Subject: Lift for the wafer support on our resist asher

Hello,

We build load-locked resist ashers for 200 mm wafers. Each chamber needs a motorised lift on its roof that moves our wafer support up and down through a vacuum port. We need about 100 a year.

Support and wafer weigh up to 2.2 kg, centred over the port. The host asks for a height anywhere in a stroke of at least 60 mm, and the lift should stop within 0.1 mm of it. A full 60 mm should take no more than 2 s. Our emergency stop cuts the supply, and the support must then stay where it is, even with the chamber pumped down.

The chamber runs oxygen plasma at 1 to 3 mbar, with a base pressure of 0.01 mbar. The port reaches 100 °C, but the housing must stay below 60 °C. Nothing may rub inside the vacuum, and our centring ring must be the only elastomer there. We want a million lifts before any vacuum part is changed, and that change must leave the drive assembled.

What it fits:
- Four M6 studs in the roof, 135 mm across by 76.2 mm front to back, of any length you need.
- A KF40 face (ISO 2861), midway across the studs and 4.25 mm behind their middle. It stands 15 ± 1.5 mm above the roof and may be 0.75 mm off to any side. Some are solid pads with nothing to grip behind.
- Our support, which takes a 12 mm round end with flats 10 mm apart and a vented M6 screw. At the top of travel that end is 7 mm above the roof.
- 48 V DC, 2 A at most, RS-232, enable and in-position signals, all on a 15-pin D plug at the front.

Keep it within 350 mm wide, 175 mm deep and 420 mm high, and under 9 kg. One technician carries it, so each hand needs a hold good for 150 N. Once it is on the chamber, tools reach it only from the front and the left.

Regards,
Chamber engineering

# The design

## What the lift has to pull

The air is the largest load. A bellows 40 mm outside and 20 mm inside has a mean diameter of 30 mm, so the air pushes the shaft into the chamber with 707 mm² × 0.1013 MPa = 72 N. I rate the payload at 2.5 kg. With the moving parts that makes 33 N of weight. The stretched bellows adds 4 N and the rail's wipers 2 N, so raising takes 111 N.

Two other cases set sizes: closing the port on a pad of uncertain height, and 150 N on each hand hold.

## Choices that fix the layout

| Question | Taken | Rejected | Why it loses |
|---|---|---|---|
| Sealing the shaft | Welded metal bellows | Sliding O-ring | Only 11 N of air load on a 12 mm shaft, but it rubs and puts an elastomer in the plasma |
| Drive | Motor and trapezoidal screw | Air cylinder | Does not stop at any height asked for |
| | | Ball screw | At about 90% efficiency it runs back under load, so it needs a brake |
| Place of the screw | 32 mm in front of the shaft | In line above it | Raises the drive by the 70 mm stroke, into the space of the driver board above it |
| Port | Floats 1.5 mm up or down, 0.75 mm sideways | Fixed to the frame | A 5 mm O-ring is squeezed 1.0 to 1.4 mm; the pad varies by ±1.5 mm |
| Closing the port | Ring pressed down from the frame | Ordinary KF clamp | Cannot grip a solid pad |

## A port that follows the pad

The frame stands on the roof and the port hangs below the end plate on three shoulder screws. Its face hangs at 17.4 mm and can rise to 20.4 mm. That just covers every pad height plus the centring ring's 3.9 mm web.

Two M8 screws in the end plate press on the ears of a clamp ring. At 1.2 N·m, greased, each gives about 1.1 kN. Together that is 2.2 kN, against some 0.7 kN needed to close the O-ring. The reaction returns through the four studs. The screws lie on a diagonal through the port, so one is reached from the front and the other from the left. A tube round the bellows keeps the wrench off the folds.

## Keeping the shaft clear

One ball rail with a long block guides everything, on the air side. The 32 mm offset puts about 109 N × 32 mm = 3.5 N·m on that block.

The throat is 15.5 mm round a 12 mm shaft, a gap of 1.75 mm. Port float takes 0.75 mm and I allow 0.7 mm for tolerances, which leaves 0.3 mm for the block's tilt under that moment, still to be worked out. The narrow throat also keeps ash out of the folds.

The bellows has 160 folds, so 70 mm of stroke is 0.44 mm a fold. I estimate a stress range of 240 MPa, still to be tested. If the shaft is freed from the carriage, its shoulder lands on the port after 76 mm. Travel to the lower stop, with the port at its highest, needs 75 mm. The lower pad must squash by less than the 1 mm between, which I have yet to calculate.

## Screw, belt and holding without power

The screw is Tr10×2. A 0.06 N·m motor drives it through a 15:45 belt:

- Thrust: 0.06 × 3 × 0.95 = 0.171 N·m at the screw; at 30% efficiency, 2π × 0.171 × 0.3 / 0.002 = 160 N.
- Speed: 3,600 / 3 × 2 mm = 40 mm/s.
- Holding: the lead angle is atan(2 / 9π) = 4°, so the screw holds while thread friction exceeds about 0.07; 30% efficiency implies some 0.16.

The belt lets the motor hang beside the screw. Two 698 bearings take thrust and one 686 floats at the lower end. The 500-line encoder gives 3,000 counts per millimetre. Weight and air both push down, which keeps the nut on one flank. Urethane pads stop the carriage 2 mm beyond each end of the stroke.

## Hand holds that move out of the way

The left grip, upright, would stand in the swing of the wrench from that side, so both grips fold forward. Each square arm swivels on a 10 mm stud beside a stop block. Pushed home it is locked; pulled out 5 mm it makes a quarter turn. A knob on a disc spring keeps it home.

With 150 N on an upright grip, 55.5 mm out, the stud (9.95 mm) sees 86 MPa. Lifting on a folded grip puts 150 × 56.5 / 6.4 = 1.3 kN on the stop. Two hardened 3 mm pins take it; the worse one carries 1.5 kN, or 213 MPa in shear, where hardened 420 stands over 600 MPa. The stud takes the same 1.3 kN sideways, about 4 mm from the block, which raises its stress to some 104 MPa; annealed 303 yields at about 200 MPa.

## Heat

The blocks stand on G10 soles. I estimate 0.65 W/K coming in and 1.5 W/K going out, so in a 25 °C room the frame reaches 25 + 75 × 0.65 / 2.15 = 48 °C. Motor and boards may add (60 − 48) × 2.15 = 26 W on average; their heat at your lift rate has to be calculated.

## Materials and processes at 100 a year

This volume pays for programs and fixtures but not for casting dies, so shapes come from plate, bar and sheet.

| Pieces | Material | Process | What it asks of the shape |
|---|---|---|---|
| End plate, back plate, guide wall, shelf, blocks, carriage, tail block, arms, stops, motor and sensor plates | Aluminium 6061-T6 | Milled, anodised | Flat faces, holes square to them |
| Grips, caps, knobs, retainer, guard | Aluminium 6061-T6 | Turned, anodised | Round, from bar |
| Clamp ring, pulleys | Aluminium 6061-T6 | Turned, then milled | Ears and belt grooves cut second |
| Port body, lift head, lift shaft | Stainless 316L | Turned, welded, vacuum cleaned | Thin weld lips for the bellows |
| Bellows | Stainless 17-4PH | Edge-welded diaphragms | 0.13 mm ply |
| Lead screw, pivot studs | Stainless 303 | Turned, seats ground | |
| Drive nut | Bronze CuSn12 | Turned | Grease nipple in the flange |
| Cover, flag, pulley flange, connector bracket | Stainless 304 | Laser cut; all but the flange bent; cover welded at two corners | 1.2 mm sheet |
| Soles; stop pads | G10; urethane | Milled; cut | |
| Two circuit boards | FR4 | Assembled boards | Carried on M3 standoffs |

Bought: motor with encoder, belt, rail and block, bearings, optical sensors, disc springs, D plug, grease nipples, cable fittings and fasteners.

## Building it round a vacuum cartridge

1. Fit guard, clamp ring, blocks and back plate to the end plate.
2. Fit out the guide wall on the bench, set it in the frame and add the carriage.
3. Weld shaft, head, bellows and port into one cartridge, clean it and leak test it. It enters from below.
4. Add lead screw, shelf, bearings, motor and belt. Run the stroke before tightening nut and tail block.
5. Add boards and wiring, then seal screws, cover and handles.

For a new bellows, the keeper, two pinch screws and three port screws free the cartridge downward. The drive stays assembled.

## Check against the brief

| Target | Verdict |
|---|---|
| 350 × 175 × 420 mm | Met: 314 × 158 × 380; 324 wide with both handles pulled out |
| Under 9 kg | Estimated 7.5 kg; to be weighed |
| 60 mm stroke | Met: 70 mm |
| 2.2 kg payload | Met by calculation: 160 N against 111 N at 2.5 kg |
| 60 mm in 2 s | 1.5 s at full speed; starting and stopping to be tested |
| Within 0.1 mm | Not shown: the 219 mm of shaft below the carriage grow 0.1 mm in about 30 K. Heat growth and the screw's lead error need a sum, then a test |
| Holds without supply | By calculation; to be tested with fresh grease |
| 0.01 mbar base | To be leak tested |
| Nothing rubs, one elastomer | One elastomer: met, all our vacuum parts are metal. Nothing rubs: not shown until tilt is taken off the 0.3 mm spare in the throat; to be tested |
| Million lifts | To be tested |
| Vacuum parts change, drive assembled | Met |
| Housing below 60 °C | Estimated 48 °C without the drive's heat; to be tested |
| Studs, port and support | Studs and support met, with studs standing 52 mm above the roof; the port follows 13.5 to 16.5 mm pads and 0.75 mm sideways with nothing to spare, so the hangers, their holes and the ring's room must grow by the frame's tolerances before release, and sealing at the extremes is to be tested |
| 48 V, 2 A, signals on D plug | Driver limited to 1.5 A; signals need firmware |
| 150 N a hand | By calculation; to be load tested |
| Tools from front and left | Met for the two sealing screws, with cover off and handles folded; the right rear mounting nut, beside the guide wall, is to be tested |

Weak spots:
- A dry nut cuts thrust to an estimated 118 N against the 111 N needed, so screw and rail need grease twice a year; a wear test must prove that interval.
- The cover must come off for mounting.
- The firmware is not written, and must be before release. The sensors stop the lift only through it; the pads work without it.

design.py (build123d, millimetres) builds the pieces and their assembly, and ends with product, the parts list, where each made piece names the folder of its shop programs. Its other words: bodies: what moves as one, the first standing still; joins: how the copies of a body hold; joints: a tree, each at 0 in the pose drawn; after: joints that move first; holds_by: the pair that keeps a setting, or hand, or load; stops: copies that meet at the end of a range; couples: gears, screws, belts and cables; springs: their two ends; cables: drawn only; order: each copy with the way it comes from, and how far; show: about six seconds of the product at work; stands: false if it is held, hung or bolted down; mounted: what a wall, door or bench holds; comes_out: pulls right out; part_of: the larger machine; yearly: how many are made in a year; spec: the ratings, loads, sizes and flows of such a product; turn: leaves its place by turning; drives: what moves each axis; tools: tool points with their payload; harnesses: wires and cables with their ends, holds and runs, cut to length. Part 1 of 3:

FILE: design.py
"""Process chamber wafer elevator: a belt-driven lead screw moves a bellows-sealed shaft through a KF40 port.

x runs across the back plate, y from its outer face into the housing, z up from the feet of the blocks.
"""
import math

from build123d import *


UP, DOWN, LEFT, RIGHT, BACK, FRONT = (0, 0, 1), (0, 0, -1), (-1, 0, 0), (1, 0, 0), (0, -1, 0), (0, 1, 0)
ON = (Align.CENTER, Align.CENTER, Align.MIN)
UNDER = (Align.CENTER, Align.CENTER, Align.MAX)

PITCH = {3: 0.5, 4: 0.7, 5: 0.8, 6: 1, 8: 1.25}
CLEAR = {3: 3.4, 4: 4.5, 5: 5.5, 6: 6.6}
CAP_HEAD = {3: (5.5, 2.5), 4: (7, 3), 5: (8.5, 4)}  # ISO 4762: head, key
SHEET, BEND_R = 1.2, 1.2
BEND_OUT = BEND_R + SHEET
EDGE, LEAD_IN = 0.4, 0.5  # broken edges, and the mouths of seats
TAPER_D, TAPER_L = 0.6, 0.8  # the start of a press fit
CLAMP_PLAY, SHAFT_PLAY, PILOT_PLAY = 0.02, 0.05, 0.1  # off the diameter

# Frame
WIDTH, DEPTH, TOP = 152.4, 112.5, 378
STOCK, BACK_T = 12.7, 9.5
FOOT_H, FOOT_PITCH = 30, 135
DECK = FOOT_H + STOCK  # top of the end plate
HEIGHT = TOP - DECK
AXIS_X = -1.5  # middle of the blocks, and of the lift
AXIS_Y = 52
FOOT_X = (AXIS_X - FOOT_PITCH / 2, AXIS_X + FOOT_PITCH / 2)
FOOT_FACE = (FOOT_X[0] - STOCK / 2, FOOT_X[1] + STOCK / 2)
FOOT_SCREW_PITCH, FOOT_SINK_D, FOOT_SINK = 98.5, 9.5, 10
FOOT_SCREW_Y = [(DEPTH + s * FOOT_SCREW_PITCH) / 2 for s in (-1, 1)]
MOUNT_PITCH = 76.2  # the chamber's four M6 studs
MOUNT_Y = [(DEPTH + s * MOUNT_PITCH) / 2 for s in (-1, 1)]
SOLE_W, SOLE_T, SOLE_PROUD, SOLE_SEAT = 9.8, 3, 0.5, 10
END_RIGHT, END_CORNER, BACK_CORNER = 75.5, 3.2, 2.5
SINK_D, SINK_DEPTH, SMALL_SINK_D = 8.5, 4.5, 6.5  # counterbores for M4 and M3
BACK_SCREW_PITCH = 92
BACK_SCREWS = [(AXIS_X + s * BACK_SCREW_PITCH / 2, BACK_T / 2) for s in (-1, 1)]
FLAT_WASHER, LOCK_WASHER, M3_WASHER, M4_WASHER = 1.2, 1.2, 0.5, 0.8
WALL_X, WALL_SCREW_PITCH = 44.5, 116
WALL_FRONT = DEPTH - SHEET
WALL_IN, WALL_OUT = WALL_X - STOCK / 2, WALL_X + STOCK / 2
WALL_SCREW_Z = [DECK + HEIGHT / 2 + k * WALL_SCREW_PITCH for k in (-1, 0, 1)]
WALL_FOOT_Y = (30, 98)
DOWEL_PITCH, WALL_DOWEL_Y = 60, 86
BACK_DOWELS = [(AXIS_X + s * DOWEL_PITCH / 2, BACK_T / 2) for s in (-1, 1)]
DOWELS = [*BACK_DOWELS, (WALL_X, WALL_DOWEL_Y)]
DOWEL_SLOTS = list(zip(DOWELS[1:], (0, 90)))  # place and angle
DOWEL_SLOT_L, DOWEL_SLOT_W, DOWEL_SLOT_DEPTH = 1.5, 4.05, 7
DOWEL_D, DOWEL_L, DOWEL_DEPTH, DOWEL_FIT = 4, 12, 8, 0.02
DOWEL_TIGHT, DOWEL_FREE = DOWEL_D - DOWEL_FIT, DOWEL_D + DOWEL_FIT
LONG_THREAD, SHORT_THREAD, COVER_THREAD = 13, 10, 8  # M4 in the plates' edges
M3_THREAD, POST_THREAD, TIE_THREAD = 8, 7, 5.5  # M3
SHELF_Z, SHELF_SCREW_X = 268.5, (-67.5, 19)
SHELF_T, SHELF_END_Y = 16, (45, 100)
SHELF_LOW, SHELF_TOP = SHELF_Z - SHELF_T / 2, SHELF_Z + SHELF_T / 2

# Cover
COVER_GAP, COVER_LOW = 0.4, 31
COVER_LEAD = 2  # chamfer on the back plate's inner edges
COVER_HALF, COVER_TOP = WIDTH / 2 + COVER_GAP + SHEET, TOP + COVER_GAP + SHEET
COVER_WELD_R = 1  # the corner welds between top and sides are ground round
COVER_HOLE_D, COVER_SIDE_Z = 5, (121, 352.5)
COVER_FRONT_Z, COVER_WINDOW = (FOOT_H + STOCK / 2, SHELF_Z), (16, 43, 2)

# Handles
PIVOT_Y, PIVOT_Z = 42.5, 19
ARM, ARM_L, ARM_EDGE = 16, 63.5, 1.6
GRIP_D, GRIP_L, GRIP_PLAIN, GRIP_PLAIN_D = 16, 97, 7, 15.6
GRIP_AT = ARM_L - GRIP_D / 2
SPIGOT_D, SPIGOT_L, SPIGOT_PRESS, CAP_THREAD = 11, 13.5, 0.04, 10
CAP_D, CAP_T, CAP_EDGE, CAP_SINK_D, CAP_SINK = 25.4, 10, 1.3, 8, 7.5
KNOB_D, KNOB_L, KNOB_EDGE = 16, 19.5, 1
KNURL_TEETH, KNURL_DEPTH = 50, 0.3  # DIN 82, pitch 1: RAA on the knobs, RGE on the grips
STUD_D, STUD_BODY, STUD_TIP, STUD_THREAD, KNOB_THREAD = 10, 45, 12, 15, 13.5
DISC_D, DISC_BORE, DISC_T, DISC_FITTED = 12.5, 6.2, 0.7, 0.9  # disc spring DIN 2093 A 12.5, 1.0 high when free
KNOB_RECESS_D, KNOB_RECESS = 12.8, 0.6
KNOB_AT = ARM_L + DISC_FITTED - KNOB_RECESS
STUD_HEAD_D, STUD_HEAD, STUD_PRESS = 14, 3, 0.03
SWIVEL_T, SWIVEL_L, SWIVEL_NOSE, SWIVEL_DROP, SWIVEL_GAP, SWIVEL_SINK = 6.4, 9, 6.6, 11, 0.1, 3.2
ARM_ROOT, ARM_PULL = 2, 5  # the length that may turn beside the stop, and the pull that unlocks the arm
SWIVEL_SCREW, SPARE_HOLE_D = 13, 6.8  # either side of the pivot
SWIVEL_PINS = [(-2, s * 5) for s in (-1, 1)]  # y, z from the stop's screw
PIN_D, PIN_PROUD, PIN_DEPTH = 3, 4, 4.7
PIN_TIGHT, PIN_FREE = PIN_D - DOWEL_FIT, PIN_D + DOWEL_FIT

# Travel
STROKE, OVERRUN = 70, 2

# Vacuum feedthrough
# The chamber has a KF40 face (recess 41.2) on a pad or stub, and brings the centring ring.
CHAMBER_PAD, RING_WEB = 15, 3.9
PORT_FLOAT, PORT_SHIFT = 1.5, 0.75  # the port follows the pad so far up or down, and to any side
KF_Z = CHAMBER_PAD + RING_WEB - PORT_FLOAT  # sealing face of the KF40 flange (ISO 2861), as it hangs off the chamber
KF_D, KF_RIM, KF_TAPER, KF_RECESS, KF_RECESS_DEPTH, KF_NECK = 55, 3, 15, 41.2, 2.5, 44.5
PORT_H, THROAT_D = 16, 15.5  # 1.75 round the shaft: 0.75 for the port's shift, 0.7 for frame, guide and shaft at their limits, 0.3 to spare
HANGERS, HANGER_PCD, HANGER_D, HANGER_L, HANGER_THREAD = 3, 63, 6, 12, 9.5  # shoulder screws ISO 7379 6 x 12, M5
RING_BAR, RING_D, RING_BORE, RING_TOP, RING_SCREW_Z, RING_SCREW_L = 90, 72, 44.7, DECK - HANGER_L - KF_Z, 8.5, 12
# Two seal screws press on the clamp ring's ears, on the diagonal that is open to a torque wrench from the front and the left
SEAL_SCREW_D, SEAL_SCREW_L, EAR_PITCH, EAR_ANGLE, EAR_R = 8, 16, 77, 48, 6
RING_GAP, RING_ROOM = 1.5, KF_Z + RING_TOP + 2 * PORT_FLOAT - FOOT_H
BELLOWS_WAY, HANGER_WAY = 48.5, HANGER_D + 2 * PORT_SHIFT  # holes in the end plate
GUARD_D, GUARD_BORE, GUARD_H, GUARD_SEAT, GUARD_PRESS = 50, 46, 59, 7, 0.06
BELLOWS_OD, BELLOWS_ID, BELLOWS_L, BELLOWS_FREE = 40, 20, 149, 122
BELLOWS_FOLDS, BELLOWS_PLY = 160, 0.13  # 0.44 mm of travel to each fold: a stress range of 240 MPa at the inner welds
BELLOWS_CLOSE = STROKE + OVERRUN + 2 * PORT_FLOAT + 1  # until the shaft's shoulder lands on the port
WELD_LIP, WELD_RELIEF, WELD_NECK = 0.4, 1.5, 37  # the lips that the end diaphragms are welded to
BELLOWS_Z = KF_Z + PORT_H
HEAD_Z, HEAD_DISC = BELLOWS_Z + BELLOWS_L, 3.6
NOSE_Z, NOSE_FLATS, NOSE_FLAT_L, NOSE_THREAD = 7, 10, 8, 10
SHAFT_D, RAM_D, SHANK_D, KEEPER_THREAD, KEEPER_GAP = 12, 16.5, 20, 13, 0.5
RAM_Z, SHANK_Z = BELLOWS_Z + BELLOWS_CLOSE - NOSE_Z, HEAD_Z + HEAD_DISC - NOSE_Z  # the shaft's shoulders, from its nose

# Guide (size 15 miniature ball rail, long block) and carriage
RAIL_W, RAIL_H, RAIL_L, RAIL_PITCH, RAIL_SEAT, RAIL_SINK, RAIL_Z = 15, 10, 150, 40, 1, 4.5, 170
RAIL_X, RAIL_Y, RAIL_SLOT = WALL_IN + RAIL_SEAT, 58, RAIL_W + 0.05
RAIL_HOLES = [k * RAIL_PITCH for k in (-1.5, -0.5, 0.5, 1.5)]
BLOCK_W, BLOCK_H, BLOCK_L, BLOCK_PITCH, BLOCK_THREAD, BLOCK_Z = 32, 16, 58.8, 25, 4, 205.5
BLOCK_HOLES = [(a * BLOCK_PITCH / 2, b * BLOCK_PITCH / 2) for a in (-1, 1) for b in (-1, 1)]
CARRIAGE_X = RAIL_X - BLOCK_H  # the face on the block
NIPPLE_THREAD, GREASE_WAY, BLOCK_NIPPLE = 3, 1.5, (3 - BLOCK_H, 0, -BLOCK_L / 2)  # M3 grease nipples on block and nut
CARRIAGE_TOP, CARRIAGE_T, CARRIAGE_H, CARRIAGE_WEB, WEB_R = 246, 20, 59, 8.5, 9
CARRIAGE_LEFT, CARRIAGE_BACK, CARRIAGE_FRONT, WEB_FRONT = -14, -18, 46, RAIL_Y + BLOCK_W / 2 - AXIS_Y  # from the lift axis
DATUM_Y, DATUM_W, DATUM_H = RAIL_Y - BLOCK_W / 2 - AXIS_Y, 3.5, 4  # the carriage's shoulder on the block's reference side
NECK_Z = CARRIAGE_TOP - CARRIAGE_T - NOSE_Z
PINCH_Y, PINCH_Z, PINCH_THREAD, SLIT = -12, (-5, -15), 12, 1.5
KEEPER_D, KEEPER_T = 15, 1.2
STOP_AT = (18.5, 92)
PAD_D, PAD_T, STOP_HEAD, STOP_NUT = 7.5, 3, 3.5, 2.5
STOP_HIGH = CARRIAGE_TOP + OVERRUN
STOP_REACH = SHELF_LOW - STOP_HIGH
STOP_LOW = CARRIAGE_TOP - CARRIAGE_T - STROKE - OVERRUN

# Lead screw Tr10x2 (ISO 2904), nut and bearings
SCREW_OFFSET = 32
SCREW_Y = AXIS_Y + SCREW_OFFSET
SCREW_D, LEAD, SCREW_ROOT, SCREW_NECK = 10, 2, 7.5, 7.3
THREAD_Z, THREAD_START, SCREW_EDGE, SCREW_FLAT_L = (153, 255), 1.4, 0.8, 6
NUT_D, NUT_L, NUT_FLANGE_D, NUT_FLANGE_T, NUT_PCD = 16, 11, 29.5, 5, 23
NUT_ROOT, NUT_PLAY, NUT_MOUTH, NUT_SEAT = 10.5, 0.1, 11, NUT_D + 0.5
NUT_NIPPLE = (0, NUT_FLANGE_D / 2, NUT_FLANGE_T / 2)
THRUST_BEARING, TAIL_BEARING = (8, 19, 6), (6, 13, 5)  # 698 and 686: bore, outside, width
THRUST_TOP = SHELF_TOP - 1
THRUST_Z = THRUST_TOP - 2 * THRUST_BEARING[2]
COLLAR_D, COLLAR_L = 11, 4
RETAINER_D, RETAINER_T, RETAINER_PCD, SHOULDER_BORE = 34, 4, 26, 16.5
RETAINER_Z = SHELF_TOP + 0.4  # clear of the shelf, so that its screws squeeze even two bearings that are each 0.12 narrow
TAIL_TOP, TAIL_T, TAIL_Y, TAIL_SCREW_Y = STOP_LOW - STOP_REACH, 12, (-9, 14), (-3.5, 8.5)
TAIL_LEFT, TAIL_CORNER, TAIL_BORE = -11, 4, 11
TAIL_STOP = (STOP_AT[0] - AXIS_X, STOP_AT[1] - SCREW_Y)
TAIL_FLOAT, TAIL_PRESS, LOCK_PITCH, SCREW_TOP = 1, 0.005, 1, 311  # the tail journal is ground to k5
HOLD_KEY, HOLD_DEPTH, HOLD_PILOT_D, HOLD_PILOT = 4, 5, 4.1, 6.5  # hexagon socket in the screw's top

# Belt drive (3 mm pitch, round teeth) and motor
BELT_PITCH, BELT_TEETH, BELT_W, BELT_BACK, BELT_CORD = 3, 65, 6, 1.2, 0.38
MOTOR_TEETH, SCREW_TEETH, CENTRES = 15, 45, 50.5
TOOTH_GAP, TOOTH_DEPTH, TOOTH_TIP, TEETH_Z, TEETH_W = 2.05, 1.2, 0.25, 289.5, 7.5
HUB_D, HUB_H, SET_SCREW_DOWN, PULLEY_FLANGE_D, PULLEY_FLANGE_BORE = 17, 8, 4.5, 46, 8.3
MOTOR_X = AXIS_X - CENTRES
MOTOR_D, MOTOR_L, MOTOR_PILOT, MOTOR_PCD, MOTOR_SHAFT_D, MOTOR_SHAFT_L, SHAFT_FLAT = 40, 78, 13, 25.4, 5, 21, 0.5
NOTCH = MOTOR_D / 2 + 2
MOTOR_PLATE_X, MOTOR_PLATE_Y, PLATE_CORNER = (-22, 28), (-37, 21), 2
ENCODER_W, ENCODER_H, ENCODER_NOSE = 30, 18, 26
GROMMET_UP, GROMMET_OUT = 7, MOTOR_D / 2 + 1  # where the leads leave the rear cap
MOTOR_PLATE_T, MOTOR_SLOTS, TENSION, TENSION_THREAD = 4, [(-13, -30), (13, -30)], 1.5, 9

# Sensors and flag
SENSOR_Y, SENSOR_HOLES, SENSOR_EAR, SENSOR_H, SENSOR_W = 25, 19, 3, 11, 12.4
FLAG_DROP, FLAG_H, FLAG_REACH = 4, 16, 12.5
SENSOR_Z = (CARRIAGE_TOP - FLAG_DROP, CARRIAGE_TOP - FLAG_DROP - FLAG_H - STROKE)
SENSOR_PLATE, SENSOR_PLATE_DROP, SENSOR_PLATE_T, SENSOR_SET, SENSOR_SLOTS = 26, 8, 6, 2.5, [(-7, -13), (7, -13)]
FLAG_X, FLAG_W, FLAG_SCREW_Y, FLAG_THREAD, FLAG_END = 14.5, 10, (53, 62), 6, 67

# Boards and wiring
BOARD_T, BOARD_HOLE = 1.6, 3.2
STANDOFF_H, STANDOFF_THREAD, JACK_H, JACK_THREAD, POST_STUD = 8, 5, 5, 4, 6
DRIVER_AT, DRIVER_HOLES = (-14, 335.5), (76.2, 57.2)  # x, z
DRIVER_SIZE = (89, 70)
CONTROL_AT, CONTROL_SIZE, CONTROL_HOLES = (70, 235), (70, 180), (60, 85)  # y, z
FUSE_PEG, FUSE_PEG_D, LINK_PEGS, LINK_PEG_D = (27.5, -57.75), 2.7, [(4.15, 85.3), (8.85, 85.3)], 3  # on the control board
LAMP_UP, LAMP_Z, LAMP_HOLE = 2, (225, 217), 4  # supply and status lamps on its front edge
LAMP_X = WALL_OUT + STANDOFF_H + BOARD_T + LAMP_UP
DRIVER_POSTS = [(DRIVER_AT[0] + a * DRIVER_HOLES[0] / 2, DRIVER_AT[1] + b * DRIVER_HOLES[1] / 2) for a in (-1, 1) for b in (-1, 1)]
CONTROL_POSTS = [(CONTROL_AT[0] + a * CONTROL_HOLES[0] / 2, CONTROL_AT[1] + b * CONTROL_HOLES[1]) for a in (-1, 1) for b in (-1, 0, 1)]
HOST_X, HOST_Y, HOST_Z, HOST_POSTS, HOST_FLANGE = 64, WALL_FRONT, 85, 33.3, 1  # 15-pin D plug (IEC 60807-3)
HOST_BODY, HOST_CUP, HOST_FLANK = 5, 3, 80
HOST_SHELL, HOST_REAR = (26, 9.1, 2.6), (27.5, 10.7, 2.6)  # length, width and corner radius of its two shells
HOST_CUTOUT = (30.5, 13, 2.1)  # the standard panel cut-out for a DA-15 that is mounted from the front
HOST_PINS = [(x, ((count - 1) / 2 - k) * 2.74) for x, count in ((1.42, 8), (-1.42, 7)) for k in range(count)]
BRACKET_H, BRACKET_LEG, BRACKET_FACE, POST_HOLE = 50, 40, 24, 3.2
BRACKET_SCREW_BACK, BRACKET_SCREW_PITCH = 33, 34
BRACKET_SCREWS = [(HOST_Y - BRACKET_SCREW_BACK, HOST_Z + s * BRACKET_SCREW_PITCH / 2) for s in (-1, 1)]
EARTH_AT, EARTH_LUG = (48, 72), 0.8  # y, z on the guide wall, masked from the anodising
CABLE_HOLE, SHELF_CABLE_AT, WALL_CABLE_AT = 19, (-55, 28), [(23, 190), (52, 360)]
BARB_ROOM = 23  # under the shelf, for the cable bush's barbs
TIE_FLOOR, TIE_BRIDGE, TIE_H = 2, 8, 5
# Tie mounts on the back plate (x, z) and the guide wall's outer face (y, z), with the way from screw to bridge
BACK_TIES = [(-55, 230, UP), (-36, 190, RIGHT), (10, 190, RIGHT), (0, 222, DOWN), (-66, 290, UP)]
WALL_TIES = [(17, 219, UP), (60, 100, UP), (82, 360, BACK)]
TIES = [((x, BACK_T, z), FRONT, way) for x, z, way in BACK_TIES] + [((WALL_OUT, y, z), RIGHT, way) for y, z, way in WALL_TIES]


# ---------------------------------------------------------------- features

def facing(point, out):
    """The place at point whose z runs along out."""
    return Plane(point, x_dir=FRONT if out[0] else RIGHT, z_dir=out).location


def circle_of(pcd, count, start=0, centre=(0, 0)):
    turns = [math.radians(start + k * 360 / count) for k in range(count)]
    return [(centre[0] + pcd / 2 * math.cos(t), centre[1] + pcd / 2 * math.sin(t)) for t in turns]


def slab(x, y, z, mode=Mode.ADD):
    """A box from and to along each axis."""
    with Locations((x[0], y[0], z[0])):
        Box(x[1] - x[0], y[1] - y[0], z[1] - z[0], align=Align.MIN, mode=mode)


def turned(*outline):
    """Revolves (diameter, z) corners about z."""
    with BuildSketch(Plane.XZ) as half:
        with BuildLine():
            Polyline(*[(d / 2, z) for d, z in outline], close=True)
        make_face()
    revolve(half.sketch, Axis.Z)


def holes(points, out, d, depth, pointed=False):
    """Holes into the face that looks along out; pointed ones end in the drill's cone."""
    with Locations(*[facing(p, out) for p in points]):
        Cylinder(d / 2, depth, align=UNDER, mode=Mode.SUBTRACT)
        if pointed:
            with Locations((0, 0, -depth)):
                Cone(0, d / 2, 0.3 * d, align=UNDER, mode=Mode.SUBTRACT)


def tapped(points, out, d, depth):
    """Blind threads, drilled three pitches deeper."""
    holes(points, out, d, depth)
    holes(points, out, d - PITCH[d], depth + 3 * PITCH[d], pointed=True)


def counterbored(points, out, d, through, sink_d=SINK_D, sink_depth=SINK_DEPTH):
    holes(points, out, CLEAR[d], through)
    holes(points, out, sink_d, sink_depth)


def seats(points, out, d, depth):
    """Bores with a lead-in at the mouth."""
    holes(points, out, d, depth)
    with Locations(*[facing(p, out) for p in points]):
        Cone(d / 2, d / 2 + LEAD_IN, LEAD_IN, align=UNDER, mode=Mode.SUBTRACT)


def spanner_flats(across, z, length):
    with Locations(*[(0, s * across, z) for s in (-1, 1)]):
        Box(2 * across, across, length, align=ON, mode=Mode.SUBTRACT)


def hexagon(flats, z0, z1, mode=Mode.ADD):
    with BuildSketch(Plane.XY.offset(z0)) as outline:
        RegularPolygon(flats / 2, 6, major_radius=False)
    extrude(outline.sketch, z1 - z0, mode=mode)


def pulley_d(teeth):
    return teeth * BELT_PITCH / math.pi - 2 * BELT_CORD


def toothed_rim(teeth, bore):
    """Round grooves, and teeth with rounded corners, from z = 0 up."""
    r = pulley_d(teeth) / 2
    with BuildSketch() as rim:
        Circle(r)
        with PolarLocations(r - TOOTH_DEPTH + TOOTH_GAP / 2, teeth):
            Circle(TOOTH_GAP / 2, mode=Mode.SUBTRACT)
        fillet(rim.vertices(), TOOTH_TIP)
        Circle(bore / 2, mode=Mode.SUBTRACT)
    extrude(rim.sketch, TEETH_W)


def kf_back(d):
    """Height of the KF flange's sloping back at that diameter."""
    return KF_RIM + (KF_D - d) / 2 * math.tan(math.radians(KF_TAPER))


def rounded(corners):
    """Sketches the outline through (x, y, radius) corners."""
    with BuildSketch(mode=Mode.PRIVATE) as outline:
        Polygon(*[(x, y) for x, y, _ in corners], align=None)
        for x, y, radius in corners:
            fillet(outline.vertices().sort_by_distance((x, y))[0], radius)
    return outline.sketch


def lozenge(gap=0):
    """Corners of the clamp ring with its two ears, or of the room round it."""
    hub = RING_D / 2 + gap
    flank = math.acos((RING_D - 2 * EAR_R) / EAR_PITCH)
    ears, sides = circle_of(2 * hub / math.cos(flank), 2, EAR_ANGLE), circle_of(2 * hub / math.sin(flank), 2, EAR_ANGLE + 90)
    return [corner for ear, side in zip(ears, sides) for corner in ((*ear, EAR_R + gap), (*side, hub))]


def d_shape(length, width, radius):
    """Corners of a D connector's outline along y, with its long side toward +x."""
    long = length / 2 + radius / math.tan(math.radians(HOST_FLANK / 2)) - radius
    short = long - width / math.tan(math.radians(HOST_FLANK))
    return [(width / 2, -long, radius), (width / 2, long, radius), (-width / 2, short, radius), (-width / 2, -short, radius)]


SEAL_SCREWS = circle_of(EAR_PITCH, 2, EAR_ANGLE, (AXIS_X, AXIS_Y))
HANGER_HOLES = circle_of(HANGER_PCD, HANGERS, EAR_ANGLE - 90)
RING_SCREW_ANGLE = EAR_ANGLE + 90
RING_SCREW_WAYS = [(x, y, 0) for x, y in circle_of(2, HANGERS, RING_SCREW_ANGLE)]
NUT_HOLES = circle_of(NUT_PCD, 3)
RETAINER_HOLES = circle_of(RETAINER_PCD, 3, 30)
MOTOR_HOLES = circle_of(MOTOR_PCD, 4, 45)


# ---------------------------------------------------------------- frame and cover

def make_end_plate():
    with BuildPart() as plate:
        slab((FOOT_FACE[0], END_RIGHT), (0, DEPTH), (0, STOCK))
        chamfer(plate.edges().filter_by(Axis.Z).group_by(Axis.X)[-1], END_CORNER)
        holes([(x, y, STOCK) for x, y in BACK_SCREWS], UP, CLEAR[4], STOCK)
        # The floating port: room for its clamp ring, the seat of the bellows' guard, the hangers' holes and the seal screws' threads
        with BuildSketch():
            with Locations((AXIS_X, AXIS_Y)):
                add(rounded(lozenge(RING_GAP)))
        extrude(amount=RING_ROOM, mode=Mode.SUBTRACT)
        seats([(AXIS_X, AXIS_Y, STOCK)], UP, BELLOWS_WAY, STOCK)
        holes([(AXIS_X + x, AXIS_Y + y, STOCK) for x, y in HANGER_HOLES], UP, HANGER_WAY, STOCK)
        holes([(x, y, STOCK) for x, y in SEAL_SCREWS], UP, SEAL_SCREW_D, STOCK)
        # One dowel has a hole; the others have slots, each along the way that is fixed already
        seats([(*DOWELS[0], STOCK)], UP, DOWEL_FREE, STOCK)
        with BuildSketch(Plane.XY.offset(STOCK)):
            with Locations(*[Location(at, angle) for at, angle in DOWEL_SLOTS]):
                SlotCenterToCenter(DOWEL_SLOT_L, DOWEL_SLOT_W)
        extrude(amount=-DOWEL_SLOT_DEPTH, mode=Mode.SUBTRACT)
        # The chamber's studs, whose nuts go on under the cover, and the fixings of blocks, guide wall and cover
        holes([(x, y, STOCK) for x in FOOT_X for y in MOUNT_Y], UP, CLEAR[6], STOCK)
        holes([(x, y, STOCK) for x in FOOT_X for y in FOOT_SCREW_Y], UP, 5, STOCK)
        counterbored([(WALL_X, y, 0) for y in WALL_FOOT_Y], DOWN, 4, STOCK)
        tapped([(0, DEPTH, STOCK / 2)], FRONT, 4, COVER_THREAD)
    return plate.part


def make_standoff_block():
    with BuildPart() as block:
        slab((-STOCK / 2, STOCK / 2), (0, DEPTH), (SOLE_PROUD, FOOT_H))
        chamfer(block.edges().filter_by(Axis.X, reverse=True), EDGE)
        holes([(STOCK / 2, PIVOT_Y + SWIVEL_SCREW, PIVOT_Z)], RIGHT, 3, STOCK)
        holes([(STOCK / 2, PIVOT_Y - SWIVEL_SCREW, PIVOT_Z)], RIGHT, SPARE_HOLE_D, STOCK)
        # Pivot stud and stop pins are pressed in, from either side
        for out in (LEFT, RIGHT):
            seats([(out[0] * STOCK / 2, PIVOT_Y, PIVOT_Z)], out, STUD_D, STOCK)
        holes([(STOCK / 2, PIVOT_Y + SWIVEL_SCREW + y, PIVOT_Z + z) for y, z in SWIVEL_PINS], RIGHT, PIN_TIGHT, STOCK)
        # The chamber's studs pass right through; the block's own screws and its sole are sunk in from below
        holes([(0, y, FOOT_H) for y in MOUNT_Y], UP, CLEAR[6], FOOT_H)
        counterbored([(0, y, 0) for y in FOOT_SCREW_Y], DOWN, 5, FOOT_H, FOOT_SINK_D, FOOT_SINK)
        with BuildSketch():
            with Locations((0, DEPTH / 2)):
                SlotCenterToCenter(MOUNT_PITCH, SOLE_SEAT, rotation=90)
        extrude(amount=SOLE_T, mode=Mode.SUBTRACT)
    return block.part


def make_insulating_sole():
    # Keeps the block off the hot chamber: 0.65 W/K come in by all ways and 1.5 W/K go out, so on 100 C the frame stays near 50 C
    with BuildPart() as sole:
        with BuildSketch():
            SlotCenterToCenter(MOUNT_PITCH, SOLE_W, rotation=90)
            with GridLocations(0, MOUNT_PITCH, 1, 2):
                Circle(CLEAR[6] / 2, mode=Mode.SUBTRACT)
        extrude(amount=SOLE_T)
    return sole.part


def make_back_plate():
    with BuildPart() as plate:
        slab((-WIDTH / 2, WIDTH / 2), (0, BACK_T), (0, HEIGHT))
        chamfer(plate.edges().filter_by(Axis.Y).group_by(Axis.Z)[-1], BACK_CORNER)
        chamfer(plate.faces().sort_by(Axis.Y)[-1].edges().sort_by(Axis.Z)[1:], COVER_LEAD)
        counterbored([(WALL_X, 0, z - DECK) for z in WALL_SCREW_Z], BACK, 4, BACK_T)
        counterbored([(x, 0, SHELF_Z - DECK) for x in SHELF_SCREW_X], BACK, 4, BACK_T)
        # The driver board's standoffs: drilled through, tapped from inside
        holes([(x, BACK_T, z - DECK) for x, z in DRIVER_POSTS], FRONT, 3 - PITCH[3], BACK_T)
        holes([(x, BACK_T, z - DECK) for x, z in DRIVER_POSTS], FRONT, 3, POST_THREAD)
        for out in (LEFT, RIGHT):
            tapped([(out[0] * WIDTH / 2, BACK_T / 2, z - DECK) for z in COVER_SIDE_Z], out, 4, COVER_THREAD)
        # Fixings of the end plate and the tie mounts
        tapped([(x, y, 0) for x, y in BACK_SCREWS], DOWN, 4, LONG_THREAD)
        holes([(x, y, 0) for x, y in BACK_DOWELS], DOWN, DOWEL_TIGHT, DOWEL_DEPTH, pointed=True)
        tapped([(x, BACK_T, z - DECK) for x, z, _ in BACK_TIES], FRONT, 3, TIE_THREAD)
    return plate.part


def make_guide_wall():
    # Rail, sensors and tail block on the inner face, control board on the outer
    half = STOCK / 2
    with BuildPart() as wall:
        slab((-half, half), (BACK_T, WALL_FRONT), (0, HEIGHT))
        with BuildSketch(Plane.YZ.offset(-half)):
            with Locations((RAIL_Y, RAIL_Z - DECK)):
                SlotCenterToCenter(RAIL_L, RAIL_SLOT, rotation=90)
        extrude(amount=RAIL_SEAT, mode=Mode.SUBTRACT)
        small = [(RAIL_Y, RAIL_Z + z) for z in RAIL_HOLES] + CONTROL_POSTS + BRACKET_SCREWS + [(y, z) for y, z, _ in WALL_TIES]
        small += [(SENSOR_Y + y, at + z) for at in SENSOR_Z for y, z in SENSOR_SLOTS]
        holes([(half, y, z - DECK) for y, z in small], RIGHT, 3, STOCK)
        holes([(half, EARTH_AT[0], EARTH_AT[1] - DECK)], RIGHT, 4, STOCK)
        seats([(-half, y, z - DECK) for y, z in WALL_CABLE_AT], LEFT, CABLE_HOLE, STOCK)
        counterbored([(half, y, SHELF_Z - DECK) for y in SHELF_END_Y], RIGHT, 4, STOCK)
        counterbored([(half, SCREW_Y + y, TAIL_TOP - TAIL_T / 2 - DECK) for y in TAIL_SCREW_Y], RIGHT, 4, STOCK)
        tapped([(0, BACK_T, z - DECK) for z in WALL_SCREW_Z], BACK, 4, LONG_THREAD)
        tapped([(0, y, 0) for y in WALL_FOOT_Y], DOWN, 4, SHORT_THREAD)
        holes([(0, WALL_DOWEL_Y, 0)], DOWN, DOWEL_TIGHT, DOWEL_DEPTH, pointed=True)
    return wall.part


def make_drive_shelf():
    # Carries the screw's thrust bearings and, over an open corner, the motor
    with BuildPart() as shelf:
        slab((-WIDTH / 2, WALL_IN), (BACK_T, DEPTH), (0, SHELF_T))
        with BuildSketch():
            with Locations((MOTOR_X - NOTCH, SCREW_Y + NOTCH)):
                RectangleRounded(4 * NOTCH, 4 * NOTCH, MOTOR_D / 2)
        extrude(amount=SHELF_T, mode=Mode.SUBTRACT)
        seats([(AXIS_X, SCREW_Y, SHELF_T)], UP, THRUST_BEARING[1], SHELF_TOP - THRUST_Z)
        holes([(AXIS_X, SCREW_Y, SHELF_T)], UP, SHOULDER_BORE, SHELF_T)
        tapped([(AXIS_X + x, SCREW_Y + y, SHELF_T) for x, y in RETAINER_HOLES], UP, 3, M3_THREAD)
        tapped([(MOTOR_X + x, SCREW_Y + y, SHELF_T) for x, y in MOTOR_SLOTS], UP, 4, TENSION_THREAD)
        holes([(*STOP_AT, SHELF_T)], UP, 5, SHELF_T)
        seats([(*SHELF_CABLE_AT, SHELF_T)], UP, CABLE_HOLE, SHELF_T)
        holes([(*SHELF_CABLE_AT, 0)], DOWN, BARB_ROOM, SHELF_T - STOCK)
        tapped([(x, BACK_T, SHELF_T / 2) for x in SHELF_SCREW_X], BACK, 4, LONG_THREAD)
        tapped([(WALL_IN, y, SHELF_T / 2) for y in SHELF_END_Y], RIGHT, 4, SHORT_THREAD)
        tapped([(0, DEPTH, SHELF_T / 2)], FRONT, 4, COVER_THREAD)
    return shelf.part


def make_cover():
    """One blank: the top and both sides fold back from the front, and meet in two corner welds. Drawn as welded and ground."""
    front, top = DEPTH + SHEET, COVER_TOP - COVER_LOW
    with BuildPart() as room:
        slab((SHEET - COVER_HALF, COVER_HALF - SHEET), (0, DEPTH), (0, top - SHEET))
        fillet(room.faces().sort_by(Axis.Y)[-1].edges().sort_by(Axis.Z)[1:], BEND_R)
    with BuildPart() as cover:
        slab((-COVER_HALF, COVER_HALF), (0, front), (0, top))
        fillet(cover.faces().sort_by(Axis.Y)[-1].edges().sort_by(Axis.Z)[1:], BEND_OUT)
        with BuildSketch(Plane.XZ) as section:
            Rectangle(2 * COVER_HALF, top, align=(Align.CENTER, Align.MIN))
            fillet(section.vertices().group_by(Axis.Y)[-1], COVER_WELD_R)
        extrude(amount=-front, mode=Mode.INTERSECT)
        add(room.part, mode=Mode.SUBTRACT)
        for out in (LEFT, RIGHT):
            holes([(out[0] * COVER_HALF, BACK_T / 2, z - COVER_LOW) for z in COVER_SIDE_Z], out, COVER_HOLE_D, SHEET)
        # The side holes stand empty; two screws in the front hold the cover, beside the lamps and the host connector's window
        holes([(0, front, z - COVER_LOW) for z in COVER_FRONT_Z], FRONT, COVER_HOLE_D, SHEET)
        holes([(LAMP_X, front, z - COVER_LOW) for z in LAMP_Z], FRONT, LAMP_HOLE, SHEET)
        with BuildSketch(Plane.XZ.offset(-front)):
            with Locations((HOST_X, HOST_Z - COVER_LOW)):
                RectangleRounded(*COVER_WINDOW)
        extrude(amount=SHEET, mode=Mode.SUBTRACT)
    return cover.part


# ---------------------------------------------------------------- handles

def make_right_arm():
    """Runs along x from the standoff block, with the grip's socket facing up."""
    with BuildPart() as arm:
        slab((0, ARM_L), (-ARM / 2, ARM / 2), (-ARM / 2, ARM / 2))
        chamfer(arm.edges().filter_by(Axis.X), ARM_EDGE)
        # Pushed home, the square lies against the swivel stop and is locked both ways. Pulled out, only the root is beside the stop,
        # and its one round corner lets it make a quarter turn
        with BuildSketch(Plane.YZ):
            Rectangle(ARM, ARM, align=Align.MIN)
            Circle(ARM / 2, mode=Mode.SUBTRACT)
        extrude(amount=ARM_ROOT, mode=Mode.SUBTRACT)
        seats([(0, 0, 0)], LEFT, STUD_D, STUD_BODY)
        holes([(0, 0, 0)], LEFT, STUD_D, STUD_BODY + 1, pointed=True)
        holes([(0, 0, 0)], LEFT, CLEAR[6], ARM_L)
        seats([(GRIP_AT, 0, ARM / 2)], UP, SPIGOT_D, SPIGOT_L + 0.5)
    return arm.part


def make_left_arm():
    right = make_right_arm()
    with BuildPart() as arm:
        mirror(right, Plane.YZ)
    return arm.part


def make_right_swivel_stop():
    """Its origin lies on the screw, in the face of the standoff block."""
    face = ARM / 2 + SWIVEL_GAP - SWIVEL_SCREW
    with BuildPart() as stop:
        slab((0, SWIVEL_T), (face, face + SWIVEL_L), (-SWIVEL_DROP, ARM / 2))
        for end, reach in ((-1, ARM / 2), (0, SWIVEL_DROP)):
            chamfer(stop.edges().filter_by(Axis.X).group_by(Axis.Y)[-1].sort_by(Axis.Z)[end], reach - SWIVEL_NOSE / 2)
        counterbored([(SWIVEL_T, 0, 0)], RIGHT, 3, SWIVEL_T, SMALL_SINK_D, SWIVEL_SINK)
        # Two hardened pins take the 1.3 kN that 150 N on the grip put on the stop
        holes([(0, y, z) for y, z in SWIVEL_PINS], LEFT, PIN_FREE, PIN_DEPTH, pointed=True)
    return stop.part


def make_left_swivel_stop():
    right = make_right_swivel_stop()
    with BuildPart() as stop:
        mirror(right, Plane.YZ)
    return stop.part


def make_pivot_stud():
    # Pressed through the standoff block up to its head, so that its full section carries the handle; M6 for the knob
    seat, body, end = STUD_D + STUD_PRESS, STUD_D - SHAFT_PLAY, ARM_L + STUD_TIP
    foot, step = -STOCK - STUD_HEAD, (STUD_D - 6) / 2
    with BuildPart() as stud:
        turned((0, foot), (STUD_HEAD_D - 2 * EDGE, foot), (STUD_HEAD_D, foot + EDGE), (STUD_HEAD_D, -STOCK), (seat, -STOCK), (seat, -TAPER_L),
               (body, -EDGE), (body, STUD_BODY - step), (6, STUD_BODY), (6, end - SCREW_EDGE), (6 - 2 * SCREW_EDGE, end), (0, end))
    return stud.part


def make_grip():
    # The knurl is drawn as the cylinder over its points
    spigot = SPIGOT_D + SPIGOT_PRESS
    with BuildPart() as grip:
        turned((0, -SPIGOT_L), (spigot - TAPER_D, -SPIGOT_L), (spigot, TAPER_L - SPIGOT_L), (spigot, 0), (GRIP_PLAIN_D, 0),
               (GRIP_PLAIN_D, GRIP_PLAIN - KNURL_DEPTH), (GRIP_D, GRIP_PLAIN), (GRIP_D, GRIP_L), (0, GRIP_L))
        # The pivot stud passes through the spigot and keeps the grip from pulling out
        holes([(GRIP_D / 2, 0, -ARM / 2)], RIGHT, CLEAR[6], GRIP_D)
        tapped([(0, 0, GRIP_L)], UP, 4, CAP_THREAD)
    return grip.part


def make_grip_cap():
    with BuildPart() as cap:
        Cylinder(CAP_D / 2, CAP_T, align=ON)
        chamfer(cap.edges().filter_by(GeomType.CIRCLE), CAP_EDGE)
        counterbored([(0, 0, CAP_T)], UP, 4, CAP_T, CAP_SINK_D, CAP_SINK)
    return cap.part


def make_knob():
    with BuildPart() as knob:
        Cylinder(KNOB_D / 2, KNOB_L, align=ON)
        chamfer(knob.edges().filter_by(GeomType.CIRCLE), KNOB_EDGE)
        with BuildSketch():
            with PolarLocations(KNOB_D / 2, KNURL_TEETH):
                RegularPolygon(KNURL_DEPTH, 4)
        extrude(amount=KNOB_L, mode=Mode.SUBTRACT)
        tapped([(0, 0, 0)], DOWN, 6, KNOB_THREAD)
        # A disc spring lies in its face, and keeps it tight when the arm rocks in its lock
        holes([(0, 0, 0)], DOWN, KNOB_RECESS_D, KNOB_RECESS)
    return knob.part


# ---------------------------------------------------------------- vacuum feedthrough

def make_port_body():
    # KF40 flange (ISO 2861) at z = 0 and the bellows' weld lip on top; its narrow throat keeps plasma and ash from the folds
    lip, relief = PORT_H - WELD_LIP, PORT_H - WELD_RELIEF
    with BuildPart() as port:
        turned((KF_RECESS, 0), (KF_D, 0), (KF_D, KF_RIM), (KF_NECK, kf_back(KF_NECK)), (KF_NECK, relief - LEAD_IN), (KF_NECK - 2 * LEAD_IN, relief),
               (WELD_NECK, relief), (WELD_NECK, lip), (BELLOWS_OD, lip), (BELLOWS_OD, PORT_H), (THROAT_D, PORT_H),
               (THROAT_D, KF_RECESS_DEPTH + LEAD_IN), (THROAT_D + 2 * LEAD_IN, KF_RECESS_DEPTH), (KF_RECESS, KF_RECESS_DEPTH))
    return port.part


def clamp_ring_blank():
    with BuildPart() as blank:
        turned((KF_D, KF_RIM), (RING_BAR, KF_RIM), (RING_BAR, RING_TOP), (RING_BORE, RING_TOP), (RING_BORE, kf_back(RING_BORE)))
    return blank.part


def make_clamp_ring():
    # The seal screws press on its ears, and its 15 degree cone on the back of the KF40 flange, whose face lies at z = 0
    blank = clamp_ring_blank()
    with BuildPart() as ring:
        add(blank)
        extrude(rounded(lozenge()), RING_TOP, mode=Mode.INTERSECT)
        # Off the chamber it hangs from the end plate, and set screws keep the port in it
        holes([(x, y, RING_TOP) for x, y in HANGER_HOLES], UP, 5, RING_TOP)
        with PolarLocations(RING_BAR / 2, HANGERS, RING_SCREW_ANGLE):
            holes([(0, 0, RING_SCREW_Z)], RIGHT, 4, RING_BAR / 2)
    return ring.part


def make_bellows_guard():
    # Pressed into the end plate up to its shoulder at z = 0; keeps the wrench on the seal screws off the folds
    seat = BELLOWS_WAY + GUARD_PRESS
    with BuildPart() as guard:
        turned((GUARD_BORE + 2 * EDGE, -GUARD_SEAT), (seat - TAPER_D, -GUARD_SEAT), (seat, TAPER_L - GUARD_SEAT), (seat, 0), (GUARD_D, 0),
               (GUARD_D, GUARD_H - EDGE), (GUARD_D - 2 * EDGE, GUARD_H), (GUARD_BORE + 2 * EDGE, GUARD_H), (GUARD_BORE, GUARD_H - EDGE),
               (GUARD_BORE, EDGE - GUARD_SEAT))
    return guard.part


def make_bellows():
    # Edge-welded diaphragms with the vacuum inside: the air round them pulls the stack straight, and the shaft runs clear of it
    # The folds are drawn as their envelope
    return make_ring(BELLOWS_ID, BELLOWS_OD, BELLOWS_L)


def make_lift_head():
    # Closes the top of the bellows at z = 0, and is welded round the shaft from the vacuum side
    with BuildPart() as head:
        turned((RAM_D, 0), (BELLOWS_OD, 0), (BELLOWS_OD, WELD_LIP), (WELD_NECK, WELD_LIP), (WELD_NECK, WELD_RELIEF), (BELLOWS_OD, WELD_RELIEF),
               (BELLOWS_OD, HEAD_DISC), (RAM_D + 2 * EDGE, HEAD_DISC), (RAM_D, HEAD_DISC - EDGE))
    return head.part


def make_lift_shaft():
    # Only the rail guides it, so nothing rubs in the vacuum. Its nose takes the wafer support on a vented M6 screw, and its neck the keeper.
    # Freed from the carriage, it lands on the port with its lowest shoulder before the bellows is shut
    ram, neck, top = RAM_D - SHAFT_PLAY, SHAFT_D - CLAMP_PLAY, NECK_Z + CARRIAGE_T - KEEPER_GAP
    with BuildPart() as shaft:
        turned((0, 0), (SHAFT_D - 2 * LEAD_IN, 0), (SHAFT_D, LEAD_IN), (SHAFT_D, RAM_Z), (ram, RAM_Z), (ram, SHANK_Z), (SHANK_D, SHANK_Z),
               (SHANK_D, NECK_Z), (neck, NECK_Z), (neck, top - TAPER_L), (neck - 2 * LEAD_IN, top), (0, top))
        spanner_flats(NOSE_FLATS, 0, NOSE_FLAT_L)
        tapped([(0, 0, 0)], DOWN, 6, NOSE_THREAD)
        tapped([(0, 0, top)], UP, 5, KEEPER_THREAD)
    return shaft.part


# ---------------------------------------------------------------- carriage and drive

def make_carriage():
    # Its origin lies on the lift axis in its top face
    face = CARRIAGE_X - AXIS_X
    with BuildPart() as carriage:
        with BuildSketch(Plane.YZ.offset(face)) as web:
            Polygon((CARRIAGE_BACK, 0), (CARRIAGE_BACK, -CARRIAGE_H), (WEB_FRONT, -CARRIAGE_H), (WEB_FRONT, -CARRIAGE_T),
                    (CARRIAGE_FRONT, -CARRIAGE_T), (CARRIAGE_FRONT, 0), align=None)
            fillet(web.vertices().sort_by_distance((WEB_FRONT, -CARRIAGE_T))[0], WEB_R)
        extrude(amount=-CARRIAGE_WEB)
        slab((CARRIAGE_LEFT, face), (CARRIAGE_BACK, CARRIAGE_FRONT), (-CARRIAGE_T, 0))
        # The shoulder lies on the block's ground reference side, and sets the shaft parallel to the rail
        slab((face, face + DATUM_H), (DATUM_Y - DATUM_W, DATUM_Y), (-CARRIAGE_H, 0))
        holes([(face, RAIL_Y - AXIS_Y + y, BLOCK_Z - CARRIAGE_TOP + z) for y, z in BLOCK_HOLES], RIGHT, CLEAR[3], CARRIAGE_WEB)
        # Slit clamp of the shaft
        holes([(0, 0, 0)], UP, SHAFT_D, CARRIAGE_T)
        slab((-SLIT / 2, SLIT / 2), (CARRIAGE_BACK, 0), (-CARRIAGE_T, 0), Mode.SUBTRACT)
        holes([(CARRIAGE_LEFT, PINCH_Y, z) for z in PINCH_Z], LEFT, CLEAR[4], -CARRIAGE_LEFT)
        tapped([(SLIT / 2, PINCH_Y, z) for z in PINCH_Z], LEFT, 4, PINCH_THREAD)
        # The nut floats in its bore until its flange is tightened
        seats([(0, SCREW_OFFSET, 0)], UP, NUT_SEAT, CARRIAGE_T)
        tapped([(x, SCREW_OFFSET + y, 0) for x, y in NUT_HOLES], UP, 3, M3_THREAD)
        tapped([(FLAG_X - AXIS_X, y - AXIS_Y, 0) for y in FLAG_SCREW_Y], UP, 3, FLAG_THREAD)
    return carriage.part


def lead_screw_blank():
    # z = 0 is the shoulder under the thrust bearings; M8x1 at the top
    low, high = (z - THRUST_Z for z in THREAD_Z)
    tail, top = TAIL_TOP - THRUST_Z, SCREW_TOP - THRUST_Z
    seat, journal, end = THRUST_BEARING[0], TAIL_BEARING[0] + TAIL_PRESS, tail - TAIL_BEARING[2] - 1
    with BuildPart() as blank:
        turned((0, end), (journal - 2 * LEAD_IN, end), (journal, end + TAPER_L), (journal, tail), (SCREW_NECK, tail), (SCREW_NECK, low),
               (SCREW_D, low + THREAD_START), (SCREW_D, high), (SCREW_NECK, high), (SCREW_NECK, -COLLAR_L), (COLLAR_D, -COLLAR_L), (COLLAR_D, 0),
               (seat, 0), (seat, top - SCREW_EDGE), (seat - 2 * SCREW_EDGE, top), (0, top))
    return blank.part

def thread_turn(root, mouth, play=0):
    """One turn of the trapezoidal groove: 30 degrees between its flanks, and half a lead wide on the pitch circle."""
    pitch_d, way = SCREW_D - LEAD / 2, math.copysign(1, mouth - root)
    widths = [(d / 2, LEAD / 4 + play / 2 + way * (d - pitch_d) / 2 * math.tan(math.radians(15))) for d in sorted((root, mouth))]
    with BuildPart() as groove:
        with BuildLine() as path:
            Helix(LEAD, LEAD, SCREW_D / 2)
        with BuildSketch(Plane.XZ):
            Polygon(*[(r, -w) for r, w in widths], *widths[::-1], align=None)
        sweep(path=path.line, is_frenet=True)
    return groove.part


def cut_thread(turn, start, count):
    with Locations(*[Location((0, 0, start + k * LEAD), (0, 0, 45)) for k in range(count)]):
        add(turn, mode=Mode.SUBTRACT)


def make_lead_screw():
    low, high = (z - THRUST_Z for z in THREAD_Z)
    blank, turn = lead_screw_blank(), thread_turn(SCREW_ROOT, SCREW_D + 0.4)
    with BuildPart() as screw:
        add(blank)
        cut_thread(turn, low - 0.75 * LEAD, round((high - low) / LEAD) + 2)
        flat = TEETH_Z - SET_SCREW_DOWN - THRUST_Z
        slab((-SCREW_D, SCREW_D), (THRUST_BEARING[0] / 2 - SHAFT_FLAT, SCREW_D), (flat - SCREW_FLAT_L / 2, flat + SCREW_FLAT_L / 2), Mode.SUBTRACT)
        # A key in its top holds it while the locknut is tightened, so that drive nut and bearings take none of the torque
        top = SCREW_TOP - THRUST_Z
        holes([(0, 0, top)], UP, HOLD_PILOT_D, HOLD_PILOT, pointed=True)
        hexagon(HOLD_KEY, top - HOLD_DEPTH, top, Mode.SUBTRACT)
    return screw.part


def drive_nut_blank():
    # z = 0 is under its flange; both ends of the thread are countersunk
    bore = SCREW_D - LEAD
    sink = (NUT_MOUTH - bore) / 2
    with BuildPart() as blank:
        turned((bore, sink - NUT_L), (NUT_MOUTH, -NUT_L), (NUT_D - 2 * LEAD_IN, -NUT_L), (NUT_D, LEAD_IN - NUT_L), (NUT_D, 0),
               (NUT_FLANGE_D, 0), (NUT_FLANGE_D, NUT_FLANGE_T), (NUT_MOUTH, NUT_FLANGE_T), (bore, NUT_FLANGE_T - sink))
        holes([(x, y, NUT_FLANGE_T) for x, y in NUT_HOLES], UP, CLEAR[3], NUT_FLANGE_T)
        tapped([NUT_NIPPLE], FRONT, 3, NIPPLE_THREAD + 1)
    return blank.part


def make_drive_nut():
    ridge = (THREAD_Z[0] - LEAD / 4 - CARRIAGE_TOP + NUT_L) % LEAD  # of the screw, above the nut's lower end
    blank, turn = drive_nut_blank(), thread_turn(NUT_ROOT, SCREW_D - LEAD - 0.4, NUT_PLAY)
    with BuildPart() as nut:
        add(blank)
        cut_thread(turn, ridge - NUT_L - 2 * LEAD, round((NUT_L + NUT_FLANGE_T) / LEAD) + 2)
        holes([NUT_NIPPLE], FRONT, GREASE_WAY, NUT_FLANGE_D / 2)
    return nut.part


def make_bearing_retainer():
    # Its spigot enters the seat and presses the outer rings onto the shelf's shoulder
    with BuildPart() as retainer:
        Cylinder(RETAINER_D / 2, RETAINER_T, align=ON)
        Cylinder(THRUST_BEARING[1] / 2 - PILOT_PLAY, RETAINER_Z - THRUST_TOP, align=UNDER)
        Hole(SHOULDER_BORE / 2)
        holes([(x, y, RETAINER_T) for x, y in RETAINER_HOLES], UP, CLEAR[3], RETAINER_T)
    return retainer.part


def make_tail_block():
    # Carries the floating bearing and the lower stop; its origin lies on the screw's axis in its top face
    face = WALL_IN - AXIS_X
    with BuildPart() as block:
        slab((TAIL_LEFT, face), TAIL_Y, (-TAIL_T, 0))
        chamfer(block.edges().filter_by(Axis.Z).group_by(Axis.X)[0], TAIL_CORNER)
        seats([(0, 0, 0)], UP, TAIL_BEARING[1], TAIL_BEARING[2] + TAIL_FLOAT)
        holes([(0, 0, 0)], UP, TAIL_BORE, TAIL_T)
        holes([(*TAIL_STOP, 0)], UP, 5, TAIL_T)
        tapped([(face, y, -TAIL_T / 2) for y in TAIL_SCREW_Y], RIGHT, 4, SHORT_THREAD)
    return block.part


def make_screw_pulley():
    # z = 0 is the foot of the teeth; its nose bears on the inner rings
    bore, nose = THRUST_BEARING[0] + 0.02, THRUST_TOP - TEETH_Z
    with BuildPart() as pulley:
        turned((bore, nose + EDGE), (bore + 2 * EDGE, nose), (COLLAR_D, nose), (COLLAR_D, -HUB_H), (HUB_D, -HUB_H), (HUB_D, -SHEET),
               (PULLEY_FLANGE_D, -SHEET), (PULLEY_FLANGE_D, 0), (bore, 0))
        toothed_rim(SCREW_TEETH, bore)
        holes([(0, HUB_D / 2, -SET_SCREW_DOWN)], FRONT, 3, HUB_D / 2)
    return pulley.part


def make_motor_pulley():
    # z = 0 is the foot of the teeth
    with BuildPart() as pulley:
        turned((MOTOR_SHAFT_D, LEAD_IN - HUB_H), (MOTOR_SHAFT_D + 2 * LEAD_IN, -HUB_H), (HUB_D, -HUB_H), (HUB_D, 0), (MOTOR_SHAFT_D, 0))
        toothed_rim(MOTOR_TEETH, MOTOR_SHAFT_D)
        holes([(0, HUB_D / 2, -SET_SCREW_DOWN)], FRONT, 3, HUB_D / 2)
    return pulley.part


def make_pulley_flange():
    # Lies under the locknut; a belt that is off the motor's pulley passes over it
    return make_ring(PULLEY_FLANGE_BORE, PULLEY_FLANGE_D, SHEET)


def make_motor_plate():
    # Its slots set the belt's tension; its origin lies on the motor's face
    with BuildPart() as plate:
        slab(MOTOR_PLATE_X, MOTOR_PLATE_Y, (0, MOTOR_PLATE_T))
        fillet(plate.edges().filter_by(Axis.Z), PLATE_CORNER)
        with BuildSketch():
            with Locations(*MOTOR_HOLES):
                Circle(CLEAR[3] / 2)
            with Locations(*MOTOR_SLOTS):
                SlotCenterToCenter(2 * TENSION, CLEAR[4])
        extrude(amount=MOTOR_PLATE_T, mode=Mode.SUBTRACT)
        seats([(0, 0, 0)], DOWN, MOTOR_PILOT, MOTOR_PLATE_T)
    return plate.part


def make_stop_pad():
    # Urethane, on the head of a stop bolt
    with BuildPart() as pad:
        Cylinder(PAD_D / 2, PAD_T, align=ON)
    return pad.part


# ---------------------------------------------------------------- sensors, boards and connector

def make_flag():
    # Lies on the carriage at z = 0; its blade hangs in the sensors' slots at y = 0
    half, end = SHEET / 2, FLAG_END - SENSOR_Y
    with BuildPart() as flag:
        with BuildSketch(Plane.YZ) as side:
            Polygon((-half, -FLAG_DROP - FLAG_H), (half, -FLAG_DROP - FLAG_H), (half, 0), (end, 0), (end, SHEET), (-half, SHEET), align=None)
            fillet(side.vertices().sort_by_distance((-half, SHEET))[0], BEND_OUT)
            fillet(side.vertices().sort_by_distance((half, 0))[0], BEND_R)
        extrude(amount=FLAG_W / 2, both=True)
        slab((0, FLAG_REACH), (-half, half), (-FLAG_DROP - FLAG_H, -FLAG_DROP))
        holes([(0, y - SENSOR_Y, SHEET) for y in FLAG_SCREW_Y], UP, CLEAR[3], SHEET)
    return flag.part
